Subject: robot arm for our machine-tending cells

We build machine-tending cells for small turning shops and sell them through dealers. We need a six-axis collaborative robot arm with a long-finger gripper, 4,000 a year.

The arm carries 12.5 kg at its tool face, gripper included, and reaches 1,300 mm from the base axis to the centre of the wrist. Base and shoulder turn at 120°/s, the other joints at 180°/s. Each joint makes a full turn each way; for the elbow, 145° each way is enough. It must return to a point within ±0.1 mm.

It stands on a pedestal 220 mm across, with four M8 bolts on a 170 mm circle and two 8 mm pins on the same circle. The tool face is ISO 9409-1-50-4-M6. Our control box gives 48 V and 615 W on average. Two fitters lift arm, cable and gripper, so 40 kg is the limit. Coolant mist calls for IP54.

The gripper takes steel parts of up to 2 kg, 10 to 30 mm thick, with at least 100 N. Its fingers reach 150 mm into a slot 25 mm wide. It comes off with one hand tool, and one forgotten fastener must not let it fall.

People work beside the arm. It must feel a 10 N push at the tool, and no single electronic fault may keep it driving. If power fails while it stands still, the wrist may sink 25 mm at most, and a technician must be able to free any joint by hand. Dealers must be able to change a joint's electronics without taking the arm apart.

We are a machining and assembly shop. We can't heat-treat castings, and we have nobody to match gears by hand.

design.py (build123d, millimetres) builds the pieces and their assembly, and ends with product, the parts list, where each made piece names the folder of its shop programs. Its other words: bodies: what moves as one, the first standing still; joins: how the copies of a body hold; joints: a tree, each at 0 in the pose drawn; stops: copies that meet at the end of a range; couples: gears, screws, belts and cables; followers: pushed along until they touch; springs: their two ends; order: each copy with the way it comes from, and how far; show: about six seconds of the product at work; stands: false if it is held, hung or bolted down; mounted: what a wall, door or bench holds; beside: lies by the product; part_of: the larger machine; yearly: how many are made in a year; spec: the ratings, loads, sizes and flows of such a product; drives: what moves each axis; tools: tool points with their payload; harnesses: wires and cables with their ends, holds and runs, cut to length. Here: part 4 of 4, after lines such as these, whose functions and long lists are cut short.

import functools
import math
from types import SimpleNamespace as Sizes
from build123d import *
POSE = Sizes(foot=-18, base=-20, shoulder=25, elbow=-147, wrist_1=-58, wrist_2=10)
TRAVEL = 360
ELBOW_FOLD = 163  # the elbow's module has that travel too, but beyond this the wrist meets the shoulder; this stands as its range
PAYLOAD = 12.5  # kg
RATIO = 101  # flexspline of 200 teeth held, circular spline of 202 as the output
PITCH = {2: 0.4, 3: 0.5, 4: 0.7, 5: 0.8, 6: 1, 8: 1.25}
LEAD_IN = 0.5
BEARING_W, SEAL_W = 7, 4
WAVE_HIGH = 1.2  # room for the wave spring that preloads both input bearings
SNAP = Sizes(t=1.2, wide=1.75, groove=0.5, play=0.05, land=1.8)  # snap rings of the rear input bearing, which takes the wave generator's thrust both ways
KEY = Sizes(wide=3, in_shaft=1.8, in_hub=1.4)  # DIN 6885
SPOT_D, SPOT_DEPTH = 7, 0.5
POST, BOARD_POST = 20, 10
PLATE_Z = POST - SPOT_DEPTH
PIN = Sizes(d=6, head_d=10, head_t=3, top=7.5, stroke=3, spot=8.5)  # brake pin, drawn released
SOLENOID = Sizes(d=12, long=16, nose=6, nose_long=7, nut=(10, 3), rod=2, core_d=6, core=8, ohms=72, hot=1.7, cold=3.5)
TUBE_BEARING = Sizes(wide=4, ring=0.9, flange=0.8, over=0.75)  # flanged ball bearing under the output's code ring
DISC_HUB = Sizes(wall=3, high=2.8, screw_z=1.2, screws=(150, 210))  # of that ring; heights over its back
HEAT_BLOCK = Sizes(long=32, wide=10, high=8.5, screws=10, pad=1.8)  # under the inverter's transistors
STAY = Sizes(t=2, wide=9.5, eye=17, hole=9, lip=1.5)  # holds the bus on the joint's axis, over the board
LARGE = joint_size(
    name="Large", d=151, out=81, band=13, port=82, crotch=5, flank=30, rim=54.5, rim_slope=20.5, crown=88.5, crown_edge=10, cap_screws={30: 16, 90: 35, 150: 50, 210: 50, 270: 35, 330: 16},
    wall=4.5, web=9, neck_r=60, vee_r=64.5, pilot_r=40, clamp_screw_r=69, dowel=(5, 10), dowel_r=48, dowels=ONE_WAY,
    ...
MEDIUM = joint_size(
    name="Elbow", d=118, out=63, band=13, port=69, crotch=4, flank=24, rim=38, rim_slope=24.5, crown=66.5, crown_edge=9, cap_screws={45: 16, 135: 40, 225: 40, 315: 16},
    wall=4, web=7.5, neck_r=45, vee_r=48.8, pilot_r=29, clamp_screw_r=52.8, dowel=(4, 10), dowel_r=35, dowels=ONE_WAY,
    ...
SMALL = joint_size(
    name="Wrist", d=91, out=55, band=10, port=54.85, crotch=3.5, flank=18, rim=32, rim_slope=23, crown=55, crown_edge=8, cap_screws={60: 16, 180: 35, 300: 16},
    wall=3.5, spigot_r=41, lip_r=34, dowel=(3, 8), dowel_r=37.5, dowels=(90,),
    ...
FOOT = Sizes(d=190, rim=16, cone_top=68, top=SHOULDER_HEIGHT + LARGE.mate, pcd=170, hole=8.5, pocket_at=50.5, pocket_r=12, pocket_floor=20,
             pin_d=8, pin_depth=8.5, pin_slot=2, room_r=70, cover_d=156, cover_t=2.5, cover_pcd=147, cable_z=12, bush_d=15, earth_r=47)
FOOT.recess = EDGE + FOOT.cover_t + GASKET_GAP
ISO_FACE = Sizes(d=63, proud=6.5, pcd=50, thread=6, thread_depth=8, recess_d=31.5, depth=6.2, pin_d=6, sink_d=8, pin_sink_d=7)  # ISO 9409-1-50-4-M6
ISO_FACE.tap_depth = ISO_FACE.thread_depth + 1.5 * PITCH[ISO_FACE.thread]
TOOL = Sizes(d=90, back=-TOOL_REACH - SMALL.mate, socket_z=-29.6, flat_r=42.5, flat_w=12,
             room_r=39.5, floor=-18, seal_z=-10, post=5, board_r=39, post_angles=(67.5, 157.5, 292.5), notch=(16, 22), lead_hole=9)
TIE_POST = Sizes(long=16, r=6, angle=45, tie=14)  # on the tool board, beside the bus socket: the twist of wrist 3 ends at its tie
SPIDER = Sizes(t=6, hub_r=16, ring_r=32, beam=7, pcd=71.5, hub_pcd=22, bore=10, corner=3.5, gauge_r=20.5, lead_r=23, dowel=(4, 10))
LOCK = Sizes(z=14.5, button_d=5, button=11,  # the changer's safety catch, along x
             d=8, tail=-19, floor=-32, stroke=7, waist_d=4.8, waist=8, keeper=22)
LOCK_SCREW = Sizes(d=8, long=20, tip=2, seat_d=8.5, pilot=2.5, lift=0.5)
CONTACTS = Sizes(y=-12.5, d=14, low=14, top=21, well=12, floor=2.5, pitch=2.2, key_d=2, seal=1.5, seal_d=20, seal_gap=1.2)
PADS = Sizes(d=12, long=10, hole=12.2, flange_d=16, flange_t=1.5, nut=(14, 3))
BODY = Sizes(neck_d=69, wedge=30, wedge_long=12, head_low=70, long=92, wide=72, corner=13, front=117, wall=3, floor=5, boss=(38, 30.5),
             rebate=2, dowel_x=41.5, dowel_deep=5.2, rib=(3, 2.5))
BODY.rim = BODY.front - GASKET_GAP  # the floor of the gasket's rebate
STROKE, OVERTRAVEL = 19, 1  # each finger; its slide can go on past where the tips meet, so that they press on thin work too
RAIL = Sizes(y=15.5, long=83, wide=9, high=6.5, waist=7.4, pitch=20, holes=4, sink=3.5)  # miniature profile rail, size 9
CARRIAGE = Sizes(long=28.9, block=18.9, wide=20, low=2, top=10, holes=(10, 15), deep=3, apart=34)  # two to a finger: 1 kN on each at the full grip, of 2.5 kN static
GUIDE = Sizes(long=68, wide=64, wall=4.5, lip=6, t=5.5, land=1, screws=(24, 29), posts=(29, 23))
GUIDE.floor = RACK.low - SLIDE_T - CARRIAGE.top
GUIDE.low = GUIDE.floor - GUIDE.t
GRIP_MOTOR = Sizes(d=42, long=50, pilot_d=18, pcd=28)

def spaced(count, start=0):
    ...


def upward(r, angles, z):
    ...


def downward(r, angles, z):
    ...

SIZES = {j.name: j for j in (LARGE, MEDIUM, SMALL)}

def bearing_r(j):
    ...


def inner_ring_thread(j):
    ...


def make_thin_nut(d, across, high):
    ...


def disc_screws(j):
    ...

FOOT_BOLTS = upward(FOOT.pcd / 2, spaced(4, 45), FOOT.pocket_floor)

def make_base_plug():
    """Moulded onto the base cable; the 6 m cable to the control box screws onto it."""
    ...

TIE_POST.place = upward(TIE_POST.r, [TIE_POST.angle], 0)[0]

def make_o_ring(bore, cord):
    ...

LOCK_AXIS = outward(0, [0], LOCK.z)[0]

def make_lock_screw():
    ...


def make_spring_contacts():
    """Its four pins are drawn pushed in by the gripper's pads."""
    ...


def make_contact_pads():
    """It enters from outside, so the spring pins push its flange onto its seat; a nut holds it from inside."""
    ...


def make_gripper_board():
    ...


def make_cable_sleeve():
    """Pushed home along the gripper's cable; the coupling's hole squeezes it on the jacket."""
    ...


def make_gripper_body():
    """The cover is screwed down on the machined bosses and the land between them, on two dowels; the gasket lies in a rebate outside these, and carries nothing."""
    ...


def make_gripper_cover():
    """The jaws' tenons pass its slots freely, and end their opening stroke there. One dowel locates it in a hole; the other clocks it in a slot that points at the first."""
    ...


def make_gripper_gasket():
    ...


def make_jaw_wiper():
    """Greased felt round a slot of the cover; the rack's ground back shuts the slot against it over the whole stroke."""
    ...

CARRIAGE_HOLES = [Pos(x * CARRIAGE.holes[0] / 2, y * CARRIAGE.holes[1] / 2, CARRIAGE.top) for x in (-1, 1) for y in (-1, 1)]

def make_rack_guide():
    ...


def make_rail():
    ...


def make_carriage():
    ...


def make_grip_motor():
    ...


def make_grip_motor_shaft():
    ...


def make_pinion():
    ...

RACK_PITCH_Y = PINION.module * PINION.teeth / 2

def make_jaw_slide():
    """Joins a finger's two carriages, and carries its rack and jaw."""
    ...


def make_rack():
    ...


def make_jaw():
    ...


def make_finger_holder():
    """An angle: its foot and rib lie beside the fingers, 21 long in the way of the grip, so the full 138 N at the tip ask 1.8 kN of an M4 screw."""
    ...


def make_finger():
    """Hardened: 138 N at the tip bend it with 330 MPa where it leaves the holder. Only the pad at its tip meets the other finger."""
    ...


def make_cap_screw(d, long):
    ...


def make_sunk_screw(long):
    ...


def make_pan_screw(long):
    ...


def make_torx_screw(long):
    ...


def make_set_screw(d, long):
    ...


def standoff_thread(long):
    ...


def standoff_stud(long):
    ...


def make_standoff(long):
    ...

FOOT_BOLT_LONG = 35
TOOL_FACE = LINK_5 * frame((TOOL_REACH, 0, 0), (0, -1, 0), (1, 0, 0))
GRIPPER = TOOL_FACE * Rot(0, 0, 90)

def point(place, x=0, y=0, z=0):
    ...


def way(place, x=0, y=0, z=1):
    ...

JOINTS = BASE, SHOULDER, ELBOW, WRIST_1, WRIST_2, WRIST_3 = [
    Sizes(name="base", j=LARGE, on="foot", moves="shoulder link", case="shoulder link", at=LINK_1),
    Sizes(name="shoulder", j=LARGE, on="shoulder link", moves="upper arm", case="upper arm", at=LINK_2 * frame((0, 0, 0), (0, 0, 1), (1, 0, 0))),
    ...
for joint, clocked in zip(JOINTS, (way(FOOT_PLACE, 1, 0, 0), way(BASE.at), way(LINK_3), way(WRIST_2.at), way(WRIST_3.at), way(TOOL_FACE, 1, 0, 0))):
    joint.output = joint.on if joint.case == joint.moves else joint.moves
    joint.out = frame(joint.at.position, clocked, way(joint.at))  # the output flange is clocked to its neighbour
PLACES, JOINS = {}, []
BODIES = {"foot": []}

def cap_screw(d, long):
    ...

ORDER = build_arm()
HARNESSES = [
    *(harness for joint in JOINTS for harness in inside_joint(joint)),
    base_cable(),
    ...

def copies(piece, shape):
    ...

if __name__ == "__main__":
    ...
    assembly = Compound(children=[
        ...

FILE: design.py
        *copies("Lock screw", make_lock_screw()),  # Lock screw
        *copies("Spring contacts", make_spring_contacts()),  # Spring contacts
        *copies("Contact pads", make_contact_pads()),  # Contact pads
        *copies("Contact nut", make_thin_nut(PADS.d, *PADS.nut)),  # Contact nut
        *copies("Contact seal", make_o_ring(CONTACTS.seal_d - 2 * CONTACTS.seal, CONTACTS.seal)),  # Contact seal
        *copies("Cable sleeve", make_cable_sleeve()),  # Cable sleeve
        *copies("Gripper board", make_gripper_board()),  # Gripper board
        *copies("Gripper body", make_gripper_body()),  # Gripper body
        *copies("Gripper cover", make_gripper_cover()),  # Gripper cover
        *copies("Gripper gasket", make_gripper_gasket()),  # Gripper gasket
        *copies("Jaw wiper", make_jaw_wiper()),  # Jaw wiper
        *copies("Rack guide", make_rack_guide()),  # Rack guide
        *copies("Rail", make_rail()),  # Rail
        *copies("Carriage", make_carriage()),  # Carriage
        *copies("Jaw slide", make_jaw_slide()),  # Jaw slide
        *copies("Gripper motor", make_grip_motor()),  # Gripper motor
        *copies("Gripper motor shaft", make_grip_motor_shaft()),  # Gripper motor shaft
        *copies("Pinion", make_pinion()),  # Pinion
        *copies("Rack", make_rack()),  # Rack
        *copies("Jaw", make_jaw()),  # Jaw
        *copies("Finger holder", make_finger_holder()),  # Finger holder
        *copies("Finger", make_finger()),  # Finger
        *copies("Base plug", make_base_plug()),  # Base plug
        *copies("Standoff M3x5", make_standoff(TOOL.post)),  # Standoff M3x5
        *copies("Standoff M3x10", make_standoff(BOARD_POST)),  # Standoff M3x10
        *copies("Standoff M3x20", make_standoff(POST)),  # Standoff M3x20
        *copies("Cap screw M2x6", make_cap_screw(2, 6)),  # Cap screw M2x6
        *copies("Cap screw M3x5", make_cap_screw(3, 5)),  # Cap screw M3x5
        *copies("Cap screw M3x8", make_cap_screw(3, 8)),  # Cap screw M3x8
        *copies("Cap screw M3x12", make_cap_screw(3, 12)),  # Cap screw M3x12
        *copies("Cap screw M3x25", make_cap_screw(3, 25)),  # Cap screw M3x25
        *copies("Cap screw M4x12", make_cap_screw(4, 12)),  # Cap screw M4x12
        *copies("Cap screw M4x16", make_cap_screw(4, 16)),  # Cap screw M4x16
        *copies("Cap screw M4x20", make_cap_screw(4, 20)),  # Cap screw M4x20
        *copies("Cap screw M4x25", make_cap_screw(4, 25)),  # Cap screw M4x25
        *copies("Cap screw M4x35", make_cap_screw(4, 35)),  # Cap screw M4x35
        *copies("Cap screw M5x35", make_cap_screw(5, 35)),  # Cap screw M5x35
        *copies("Cap screw M5x45", make_cap_screw(5, 45)),  # Cap screw M5x45
        *copies("Cap screw M6x20", make_cap_screw(6, 20)),  # Cap screw M6x20
        *copies("Sunk screw M3x8", make_sunk_screw(8)),  # Sunk screw M3x8
        *copies("Sunk screw M3x10", make_sunk_screw(10)),  # Sunk screw M3x10
        *copies("Set screw M2x3", make_set_screw(2, 3)),  # Set screw M2x3
        *copies("Set screw M3x4", make_set_screw(3, 4)),  # Set screw M3x4
        *copies("Pan screw M3x5", make_pan_screw(5)),  # Pan screw M3x5
        *copies("Pan screw M3x6", make_pan_screw(6)),  # Pan screw M3x6
        *copies("Torx screw M3x16", make_torx_screw(16)),  # Torx screw M3x16
        *copies("Torx screw M3x35", make_torx_screw(35)),  # Torx screw M3x35
        *copies("Torx screw M3x40", make_torx_screw(40)),  # Torx screw M3x40
        *copies("Torx screw M3x50", make_torx_screw(50)),  # Torx screw M3x50
    ])

# ================================================================ the product
GREY, BLUE, BRIGHT = "#7b7874 paint", "#9cc3dc plastic", "brushed aluminium"
CAST, WROUGHT, STRONG = "aluminium A356", "aluminium 6061-T6", "aluminium 7075-T6"  # the castings are ordered from the foundry in T6


def made(name, material, finish, **more):
    return {name: {"folder": name.lower().replace(" ", "_"), "material": material, "finish": finish, **more}}


def bought(name, what, material, finish, grams, **more):
    return {name: {"bought": what, "material": material, "finish": finish, "grams": grams, **more}}


def thread(d, place, depth, male=False, pitch=None):
    return {"male": male, "d": d, "pitch": pitch or PITCH[d], "from": point(place), "to": point(place, 0, 0, -depth)}


def joint_pieces(j):
    size, g, scale = j.name, j.grams, j.shaft_d / SMALL.shaft_d
    gear = f"strain wave reducer, high-torque hollow hat set {j.gear}, 100 to 1 ({RATIO} to 1 at the circular spline)"
    rollers = f"bolted crossed roller bearing {j.pitch_d + 3:.0f} x {j.gear_d} x {j.race_w}, sealed, for strain wave size {j.gear}"
    motor = f"frameless torque motor {j.motor_d} x {j.stack}, bore {j.rotor_bore}, {j.motor}, with a locating lug"
    small_ball = f"flanged thin section ball bearing {j.tube_d} x {j.tube_bearing} x {TUBE_BEARING.wide}, shielded"
    ball = f"BEARING {j.bearing}" if j is not LARGE else f"thin section ball bearing {j.bearing}, 30 x 42 x 7, sealed"
    race_threads = [thread(j.ring_screw[0], place, inner_ring_thread(j)) for place in downward(j.ring_pcd / 2, spaced(j.ring_screws, j.ring_start), j.ring_top)]
    return {
        **made(f"{size} housing", CAST, GREY),
        **made(f"{size} cap", "PC-ABS", BLUE),
        **made(f"{size} cap gasket", "rubber NBR", "black rubber"),
        **made(f"{size} seam band", "rubber NBR", "black rubber"),
        **made(f"{size} slide ring", "PTFE", "light grey plastic"),
        **(made(f"{size} clamp half", STRONG, "aluminium") if j.clamped else {}),
        **made(f"{size} output flange", WROUGHT, "aluminium"),
        **made(f"{size} rear plate", WROUGHT, "aluminium"),
        **made(f"{size} input shaft", "stainless steel 420", "stainless steel"),
        **made(f"{size} rotor hub", "steel C45", "blackened steel"),
        **made(f"{size} wire tube", "stainless steel 304", "stainless steel"),
        **made(f"{size} brake star", "spring steel", "blackened steel"),
        **made(f"{size} friction washer", "phosphor bronze", "bronze"),
        **made(f"{size} mounting plate", "aluminium 5052-H32", "aluminium"),
        **made(f"{size} wire stay", "aluminium 5052-H32", "aluminium"),
        **made(f"{size} drive board", "FR4", "green plastic"),
        **bought(f"{size} circular spline", gear, "ductile iron", "grey steel", g.ring),
        **bought(f"{size} flexspline", gear, "alloy steel", "bright steel", g.cup),
        **bought(f"{size} wave generator", gear, "bearing steel", "bright steel", g.cam),
        **bought(f"{size} roller bearing outer ring", rollers, "bearing steel", "bright steel", g.outer),
        **bought(f"{size} roller bearing inner ring", rollers, "bearing steel", "bright steel", g.inner, threads=race_threads),
        **bought(f"{size} bearing inner ring", ball, "bearing steel", "bright steel", round(6 * scale)),
        **bought(f"{size} bearing outer ring", ball, "bearing steel", "bright steel", round(12 * scale)),
        **bought(f"{size} shaft seal", f"shaft seal {j.shaft_d} x {j.seal_d} x {SEAL_W}, NBR", "rubber NBR", "black rubber", round(2 * scale, 1)),
        **bought(f"{size} stator", motor, "laminated silicon steel", "steel", g.stack),
        **bought(f"{size} stator windings", motor, "copper, potted", "copper", g.coils),
        **bought(f"{size} rotor", motor, "steel ring with neodymium magnets", "nickel", g.rotor),
        **bought(f"{size} wave washer", f"narrow wave spring washer for a {2 * bearing_r(j):.0f} mm bore, 30 N at {WAVE_HIGH} mm", "spring steel", "blackened steel", round(0.45 * scale, 1), flexible=True),
        **bought(f"{size} disc spring", f"disc spring {j.slip.d} x {j.brake_d + 0.5} x {j.slip.t}, {j.slip.free} high when free, {j.slip.newtons} N", "spring steel", "blackened steel", j.slip.grams, flexible=True),
        **bought(f"{size} key", f"parallel key DIN6885 A {KEY.wide} x {KEY.wide} x {j.key}, steel C45", "steel C45", "bright steel", round(0.065 * j.key, 1)),
        **bought(f"{size} circlip", f"external circlip DIN 471 {j.brake_d} x {j.clip[1]}", "spring steel", "blackened steel", round(2.2 * scale, 1), flexible=True),
        **bought(f"{size} motor encoder disc", f"magnetic code ring {2 * j.disc_r} x {j.brake_d}, absolute 17 bit", "magnet rubber on steel", "dark grey steel", round(8 * scale)),
        **bought(f"{size} output encoder disc", f"magnetic code ring {2 * j.disc_r} x {j.tube_d} with hub, absolute 20 bit", "magnet rubber on steel", "dark grey steel", round(16 * scale),
                 threads=[thread(2, place, DISC_HUB.wall) for place in disc_screws(j)]),
        **bought(f"{size} tube bearing inner ring", small_ball, "bearing steel", "bright steel", round(1.3 * scale, 1)),
        **bought(f"{size} tube bearing outer ring", small_ball, "bearing steel", "bright steel", round(2.7 * scale, 1)),
        **bought(f"{size} shaft ring", f"external circlip without lugs, for a {j.shaft_d} mm shaft, {SNAP.t} thick", "spring steel", "blackened steel", round(scale, 1), flexible=True),
        **bought(f"{size} bore ring", f"internal circlip without lugs, for a {2 * bearing_r(j):.0f} mm bore, {SNAP.t} thick", "spring steel", "blackened steel", round(1.4 * scale, 1), flexible=True),
        **bought(f"{size} tube grommet", f"edge grommet for a {j.tube_d} mm tube", "silicone", "black rubber", 0.4)}


# Socket screws are class 12.9, countersunk ones 10.9; these, the set screws and the standoffs are set with thread locker
CAP_SCREWS = [(2, 6), (3, 5), (3, 8), (3, 12), (3, 25), (4, 12), (4, 16), (4, 20), (4, 25), (4, 35), (5, 35), (5, 45), (6, 20)]
GEAR_MOTOR = f"short planetary gear motor {GRIP_MOTOR.d} x {GRIP_MOTOR.long}, built to order, 24 V, 0.75 A, 40 rpm, 2 N m, with encoder and holding brake"
PUSH_SOLENOID = f"tubular push solenoid {SOLENOID.d} x {SOLENOID.long}, stroke {PIN.stroke}, {SOLENOID.ohms} ohm, 2 W holding, pulled in by a 48 V pulse"
LINEAR_GUIDE = f"profile rail and carriage miniature 9, standard, {RAIL.long} long, 1.86 kN, two carriages, light preload"
PIECES = {
    **joint_pieces(LARGE), **joint_pieces(MEDIUM), **joint_pieces(SMALL),
    **made("Long wrist housing", CAST, GREY),
    **made("Brake pin", "alloy steel 42CrMo4", "bright steel"),
    **made("Wrist brake pin", "alloy steel 42CrMo4", "bright steel"),
    **made("Heat block", "aluminium 6063-T6", "aluminium"),
    **made("Brake spring", "spring steel", "steel"),
    **made("Foot", CAST, BRIGHT),
    **made("Foot cover", "aluminium 5052-H32", "aluminium"),
    **made("Foot gasket", "rubber NBR", "black rubber"),
    **made("Elbow bend", CAST, GREY),
    **made("Upper tube", "aluminium 6063-T6", BRIGHT),
    **made("Forearm tube", "aluminium 6063-T6", BRIGHT),
    **made("Upper tube flare", WROUGHT, BRIGHT),
    **made("Upper tube collar", WROUGHT, BRIGHT),
    **made("Forearm flare", WROUGHT, BRIGHT),
    **made("Forearm collar", WROUGHT, BRIGHT),
    **made("Tool housing", WROUGHT, BRIGHT),
    **made("Tool plate", WROUGHT, BRIGHT),
    **made("Sensor spider", STRONG, "aluminium"),
    **made("Tool board", "FR4", "green plastic"),
    **made("Coupling", WROUGHT, "#1583a8 anodised aluminium"),
    **made("Gripper board", "FR4", "green plastic"),
    **made("Gripper body", "aluminium A380", "#bdbab3 paint"),
    **made("Gripper cover", "aluminium 5052-H32", "#1c1c1e anodised aluminium"),
    **made("Gripper gasket", "rubber NBR", "black rubber"),
    **made("Jaw wiper", "felt", "grey felt"),
    **made("Jaw slide", "steel C45", "bright steel"),
    **made("Lock pin", "stainless steel 420", "stainless steel"),
    **made("Lock stud", "stainless steel 420", "stainless steel"),
    **made("Lock spring", "spring steel", "steel"),
    **made("Rack guide", "aluminium 6063-T6", "aluminium"),
    **made("Pinion", "alloy steel 42CrMo4", "bright steel"),
    **made("Rack", "stainless steel 420", "stainless steel"),
    **made("Jaw", STRONG, BRIGHT),
    **made("Finger holder", STRONG, "#1c1c1e anodised aluminium"),
    **made("Finger", "stainless steel 420", "stainless steel"),
    **bought("Brake solenoid", PUSH_SOLENOID, "steel and copper", "zinc steel", 9, threads=[thread(SOLENOID.nose, Pos(), SOLENOID.nose_long, male=True)]),
    **bought("Brake solenoid plunger", PUSH_SOLENOID, "steel", "steel", 2.5),
    **bought("Heat pad", f"insulating thermal gap pad {HEAT_BLOCK.long} x {HEAT_BLOCK.wide} x {HEAT_BLOCK.pad}, self-adhesive", "silicone", "grey rubber", 1.6),
    **bought("Large wire grip", f"slit strain relief bush for a {LARGE.bundle} mm bundle, {STAY.hole} mm hole", "rubber NBR", "black rubber", 0.3),
    **bought("Wire grip", f"slit strain relief bush for a {SMALL.bundle} mm bundle, {STAY.hole} mm hole", "rubber NBR", "black rubber", 0.4),
    **bought("Tie post", f"female-female hexagon standoff M3 x {TIE_POST.long}, 5.5 across flats", "brass", "nickel", 2.8, threads=[thread(3, Pos(0, 0, TIE_POST.long), TIE_POST.long)]),
    **bought("Gripper motor", GEAR_MOTOR, "steel and copper", "zinc steel", 290,
             threads=[thread(3, place, 5) for place in upward(GRIP_MOTOR.pcd / 2, (0, 180), 0)]),
    **bought("Gripper motor shaft", GEAR_MOTOR, "steel", "bright steel", 9),
    **bought("Rail", LINEAR_GUIDE, "bearing steel", "ground steel", 31),
    **bought("Carriage", LINEAR_GUIDE, "bearing steel", "ground steel", 16, threads=[thread(3, place, CARRIAGE.deep) for place in CARRIAGE_HOLES]),
    **bought("Spring contacts", f"spring-pin connector, 4 pins, 30 V, 2 A, keyed round {CONTACTS.d} mm body, potted on its cable", "PBT and brass", "black plastic", 2),

    **bought("Contact pads", f"pad connector for spring pins, 4 pads, 30 V, 2 A, keyed panel body M{PADS.d} x 1, with leads", "PBT and brass", "black plastic", 2.5,
             threads=[thread(PADS.d, Pos(0, 0, PADS.long), PADS.long - BODY.floor + LEAD_IN, male=True, pitch=1)]),
    **bought("Contact nut", f"thin panel nut M{PADS.d} x 1, {PADS.nut[0]} across flats", "brass", "nickel", 1.6, threads=[thread(PADS.d, Pos(0, 0, PADS.nut[1]), PADS.nut[1], pitch=1)]),
    **bought("Lock screw", f"set screw with cone point ISO 4027 M{LOCK_SCREW.d} x {LOCK_SCREW.long}, 45H, with a locking patch", "alloy steel, hardened", "zinc steel", 5.5,
             threads=[thread(LOCK_SCREW.d, Pos(), LOCK_SCREW.long - (LOCK_SCREW.d - LOCK_SCREW.tip) / 2, male=True)]),
    **bought("Encoder read head", "magnetic encoder read head, 3.3 V, SPI, with leads", "glass epoxy, potted", "black plastic", 2),
    **bought("Strain gauge", "foil strain gauge, two full bridges of 1000 ohm, with leads", "polyimide", "amber plastic", 0.1),
    **bought("Tool socket", "circular connector M8, 8 pins, panel, 30 V, 1.5 A", "brass", "nickel", 5, threads=[thread(8, Pos(), 4, male=True, pitch=1), thread(8, Pos(0, 0, 9.5), 7, male=True, pitch=1)]),
    **bought("Tool plug", "angled cable plug M8, field-wired, 8 pins, 30 V, 1.5 A", "TPU and brass", "black plastic", 7, threads=[thread(8, Pos(0, 0, 6), 6, pitch=1)]),
    **bought("Base plug", "moulded circular cable plug, 9 pins, 60 V, 6 A a pin", "TPU and brass", "black plastic", 45),
    **bought("Cable bush", "barbed strain relief bush, moulded on the 12 mm cable", "rubber NBR", "black rubber", 5),
    **bought("Cable sleeve", "push-in strain relief bush for a 4 mm cable", "rubber NBR", "black rubber", 0.3),
    **{name: entry for long in (TOOL.post, BOARD_POST, POST) for name, entry in bought(
        f"Standoff M3x{long}", f"male-female hexagon standoff M3 x {long} + {standoff_stud(long)}, 5.5 across flats", "brass", "nickel", round(0.21 * long, 1),
        threads=[thread(3, Pos(), standoff_stud(long), male=True), thread(3, Pos(0, 0, long), standoff_thread(long))]).items()},
    **{cap_screw(d, long): {"bought": f"ISO4762 M{d}x{long}"} for d, long in CAP_SCREWS},
    **{f"Sunk screw M3x{long}": {"bought": f"ISO10642 M3x{long}"} for long in (8, 10)},
    **{f"Pan screw M3x{long}": {"bought": f"ISO7045 M3x{long}"} for long in (5, 6)},
    **{name: entry for long in (16, 35, 40, 50) for name, entry in bought(
        f"Torx screw M3x{long}", f"pan head screw, Torx T10, M3 x {long}, with a sealing coat under its head", "stainless steel", "stainless steel", round(0.4 + 0.045 * long, 1), threads=[thread(3, Pos(), long, male=True)]).items()},
    **{f"{j.name} dowel": {"bought": "ISO2338 {}x{}".format(*j.dowel)} for j in SIZES.values()},
    "Sensor dowel": {"bought": "ISO2338 {}x{}".format(*SPIDER.dowel)},
    "Solenoid nut": {"bought": f"ISO4035 M{SOLENOID.nose}"},
    "Set screw M2x3": {"bought": "ISO4026 M2x3"},
    "Coupling dowel": {"bought": "ISO2338 6x10"},
    "Set screw M3x4": {"bought": "ISO4026 M3x4"},
    "Contact seal": {"bought": f"ORING {CONTACTS.seal_d - 2 * CONTACTS.seal:.0f}x{CONTACTS.seal}"},
    "Tool plate seal": {"bought": "ORING 61x1.5"},
    "Earth screw": {"bought": "ISO4762 M4x6"},
    "Foot washer": {"bought": "ISO7089 M8"},
    "Foot bolt": {"bought": f"ISO4762 M8x{FOOT_BOLT_LONG}", "hosted": True}}


def joints_of(joint):
    hinge = {"type": "hinge", "at": point(joint.at), "axis": way(joint.at)}
    slide = {"type": "slide", "on": joint.case, "axis": way(joint.at), "range": [0, PIN.stroke]}
    return [{"name": joint.name, "on": joint.on, "moves": joint.moves, "range": [-ELBOW_FOLD - POSE.elbow, ELBOW_FOLD - POSE.elbow] if joint is ELBOW else [-TRAVEL, TRAVEL], **hinge},
            {"name": f"{joint.name} motor", "on": joint.case, "moves": f"{joint.name} rotor", **hinge},
            {"name": f"{joint.name} slip clutch", "on": f"{joint.name} rotor", "moves": f"{joint.name} brake star", "holds_by": joint.washers[:1] + joint.star, **hinge},
            {"name": f"{joint.name} brake", "moves": f"{joint.name} plunger", "at": point(joint.pin_place, 0, 0, PLATE_Z), **slide},
            {"name": f"{joint.name} brake catch", "moves": f"{joint.name} brake pin", "at": point(joint.pin_place), **slide}]


def gearing_of(joint):
    case_moves = joint.case == joint.moves
    return {"follows": f"{joint.name} motor", "drive": joint.name, "ratio": -RATIO if case_moves else RATIO, "between": joint.cam + (joint.flexspline if case_moves else joint.ring), "unit": True}


TABLE_BOLTS = [f"Foot bolt-{k + 1}" for k in range(len(FOOT_BOLTS))]  # they go into the table that the arm stands on
PINION_TURN = math.degrees(1 / RACK_PITCH_Y)  # for a millimetre of the racks

product = {
    "name": "Six-axis collaborative robot arm, 1300 mm reach, with a long-finger gripper",
    "yearly": 4000,
    "pieces": PIECES,
    "bodies": BODIES,
    "joins": JOINS,
    "joints": [*(entry for joint in JOINTS for entry in joints_of(joint)),
               {"name": "grip", "type": "slide", "on": "hand", "moves": "upper finger", "at": point(GRIPPER, 0, RAIL.y, GUIDE.floor + RAIL.high), "axis": way(GRIPPER, 1, 0, 0), "range": [0, STROKE]},
               {"name": "gripper pinion", "type": "hinge", "on": "hand", "moves": "pinion", "at": point(GRIPPER, 0, 0, GUIDE.low), "axis": way(GRIPPER, 0, 0, -1)},
               {"name": "second finger", "type": "slide", "on": "hand", "moves": "lower finger", "at": point(GRIPPER, 0, -RAIL.y, GUIDE.floor + RAIL.high), "axis": way(GRIPPER, -1, 0, 0), "range": [0, STROKE]},
               {"name": "tool release", "type": "slide", "on": "hand", "moves": "release button", "at": point(GRIPPER * LOCK_AXIS), "axis": way(GRIPPER, -1, 0, 0), "range": [0, LOCK.stroke]}],
    "couples": [*map(gearing_of, JOINTS),
                {"follows": "gripper pinion", "drive": "grip", "ratio": PINION_TURN, "between": ["Pinion-1", "Rack-1"]},
                {"follows": "second finger", "drive": "gripper pinion", "ratio": 1 / PINION_TURN, "between": ["Rack-2", "Pinion-1"]}],
    "followers": [{"joint": f"{joint.name} brake catch", "between": joint.pin + joint.plunger, "toward": 1} for joint in JOINTS],
    "stops": [*({"joint": f"{joint.name} brake", "at": end, "between": joint.plunger + joint.solenoid} for joint in JOINTS for end in (0, PIN.stroke)),
              *({"joint": name, "at": end, "between": pair} for name, jaw in (("grip", "Jaw-1"), ("second finger", "Jaw-2")) for end, pair in ((0, ["Finger-1", "Finger-2"]), (STROKE, [jaw, "Gripper cover-1"]))),
              *({"joint": "tool release", "at": end, "between": ["Lock pin-1", "Set screw M3x4-1"]} for end in (0, LOCK.stroke))],
    "springs": [*({"copy": joint.spring[0], "from": [joint.case, point(joint.pin_place, 0, 0, -SPOT_DEPTH)], "to": [f"{joint.name} brake pin", point(joint.pin_place, 0, 0, PIN.top - PIN.head_t)]} for joint in JOINTS),
                {"copy": "Lock spring-1", "from": ["hand", point(GRIPPER * LOCK_AXIS, 0, 0, LOCK.floor)], "to": ["release button", point(GRIPPER * LOCK_AXIS, 0, 0, LOCK.tail)]}],
    "drives": [*({"joint": joint.name, "by": joint.stator + joint.rotor, "rated": joint.j.rated, "peak": joint.j.peak, "speed": joint.j.speed, "brake": True} for joint in JOINTS),
               *({"joint": f"{joint.name} brake", "by": joint.solenoid + joint.plunger, "rated": SOLENOID.hot, "peak": SOLENOID.cold, "speed": 150} for joint in JOINTS),
               {"joint": "grip", "by": ["Gripper motor-1", "Gripper motor shaft-1"], "rated": 110, "peak": 138, "speed": 37}],  # at each jaw; the board limits the current to 0.94 A
    "tools": [{"on": "Tool plate-1", "at": point(TOOL_FACE), "payload_kg": PAYLOAD}],  # the gripper counts as part of it
    "harnesses": HARNESSES,
    "order": ORDER,
    "show": [{"move": {"grip": STROKE, "base": 25, "wrist 2": 35}, "seconds": 1},
             {"move": {"base": -40, "shoulder": -55, "elbow": 60, "wrist 1": -5, "wrist 2": 80, "wrist 3": 90}, "seconds": 1.5},
             {"move": {"grip": 3}, "seconds": 0.4},
             {"move": {"base": 70, "shoulder": -25, "elbow": 55, "wrist 1": -120, "wrist 2": 80, "wrist 3": -90}, "seconds": 1.8},
             {"move": {"grip": STROKE}, "seconds": 0.4},
             {"move": {"grip": 0, **{joint.name: 0 for joint in JOINTS}}, "seconds": 1.4}],
    "stands": False,
    "mounted": ["Foot-1", *TABLE_BOLTS],
    "part_of": "machine-tending cell",
    "beside": ["Base plug-1"],  # it lies on the table, moulded to the base cable
    "spec": {"grams": 33500 + 1100,  # the arm with its 6 m cable, and an estimate for the gripper
             "loads": [{"on": "Tool plate-1", "newtons": round(9.81 * PAYLOAD), "way": [0, 0, -1], "at": point(TOOL_FACE)}],
             "volts": 48, "watts": 615, "ip": 54, "mates": [["Tool plate-1", f"PCD {ISO_FACE.pcd}"], ["Foot-1", f"PCD {FOOT.pcd}"]]}}
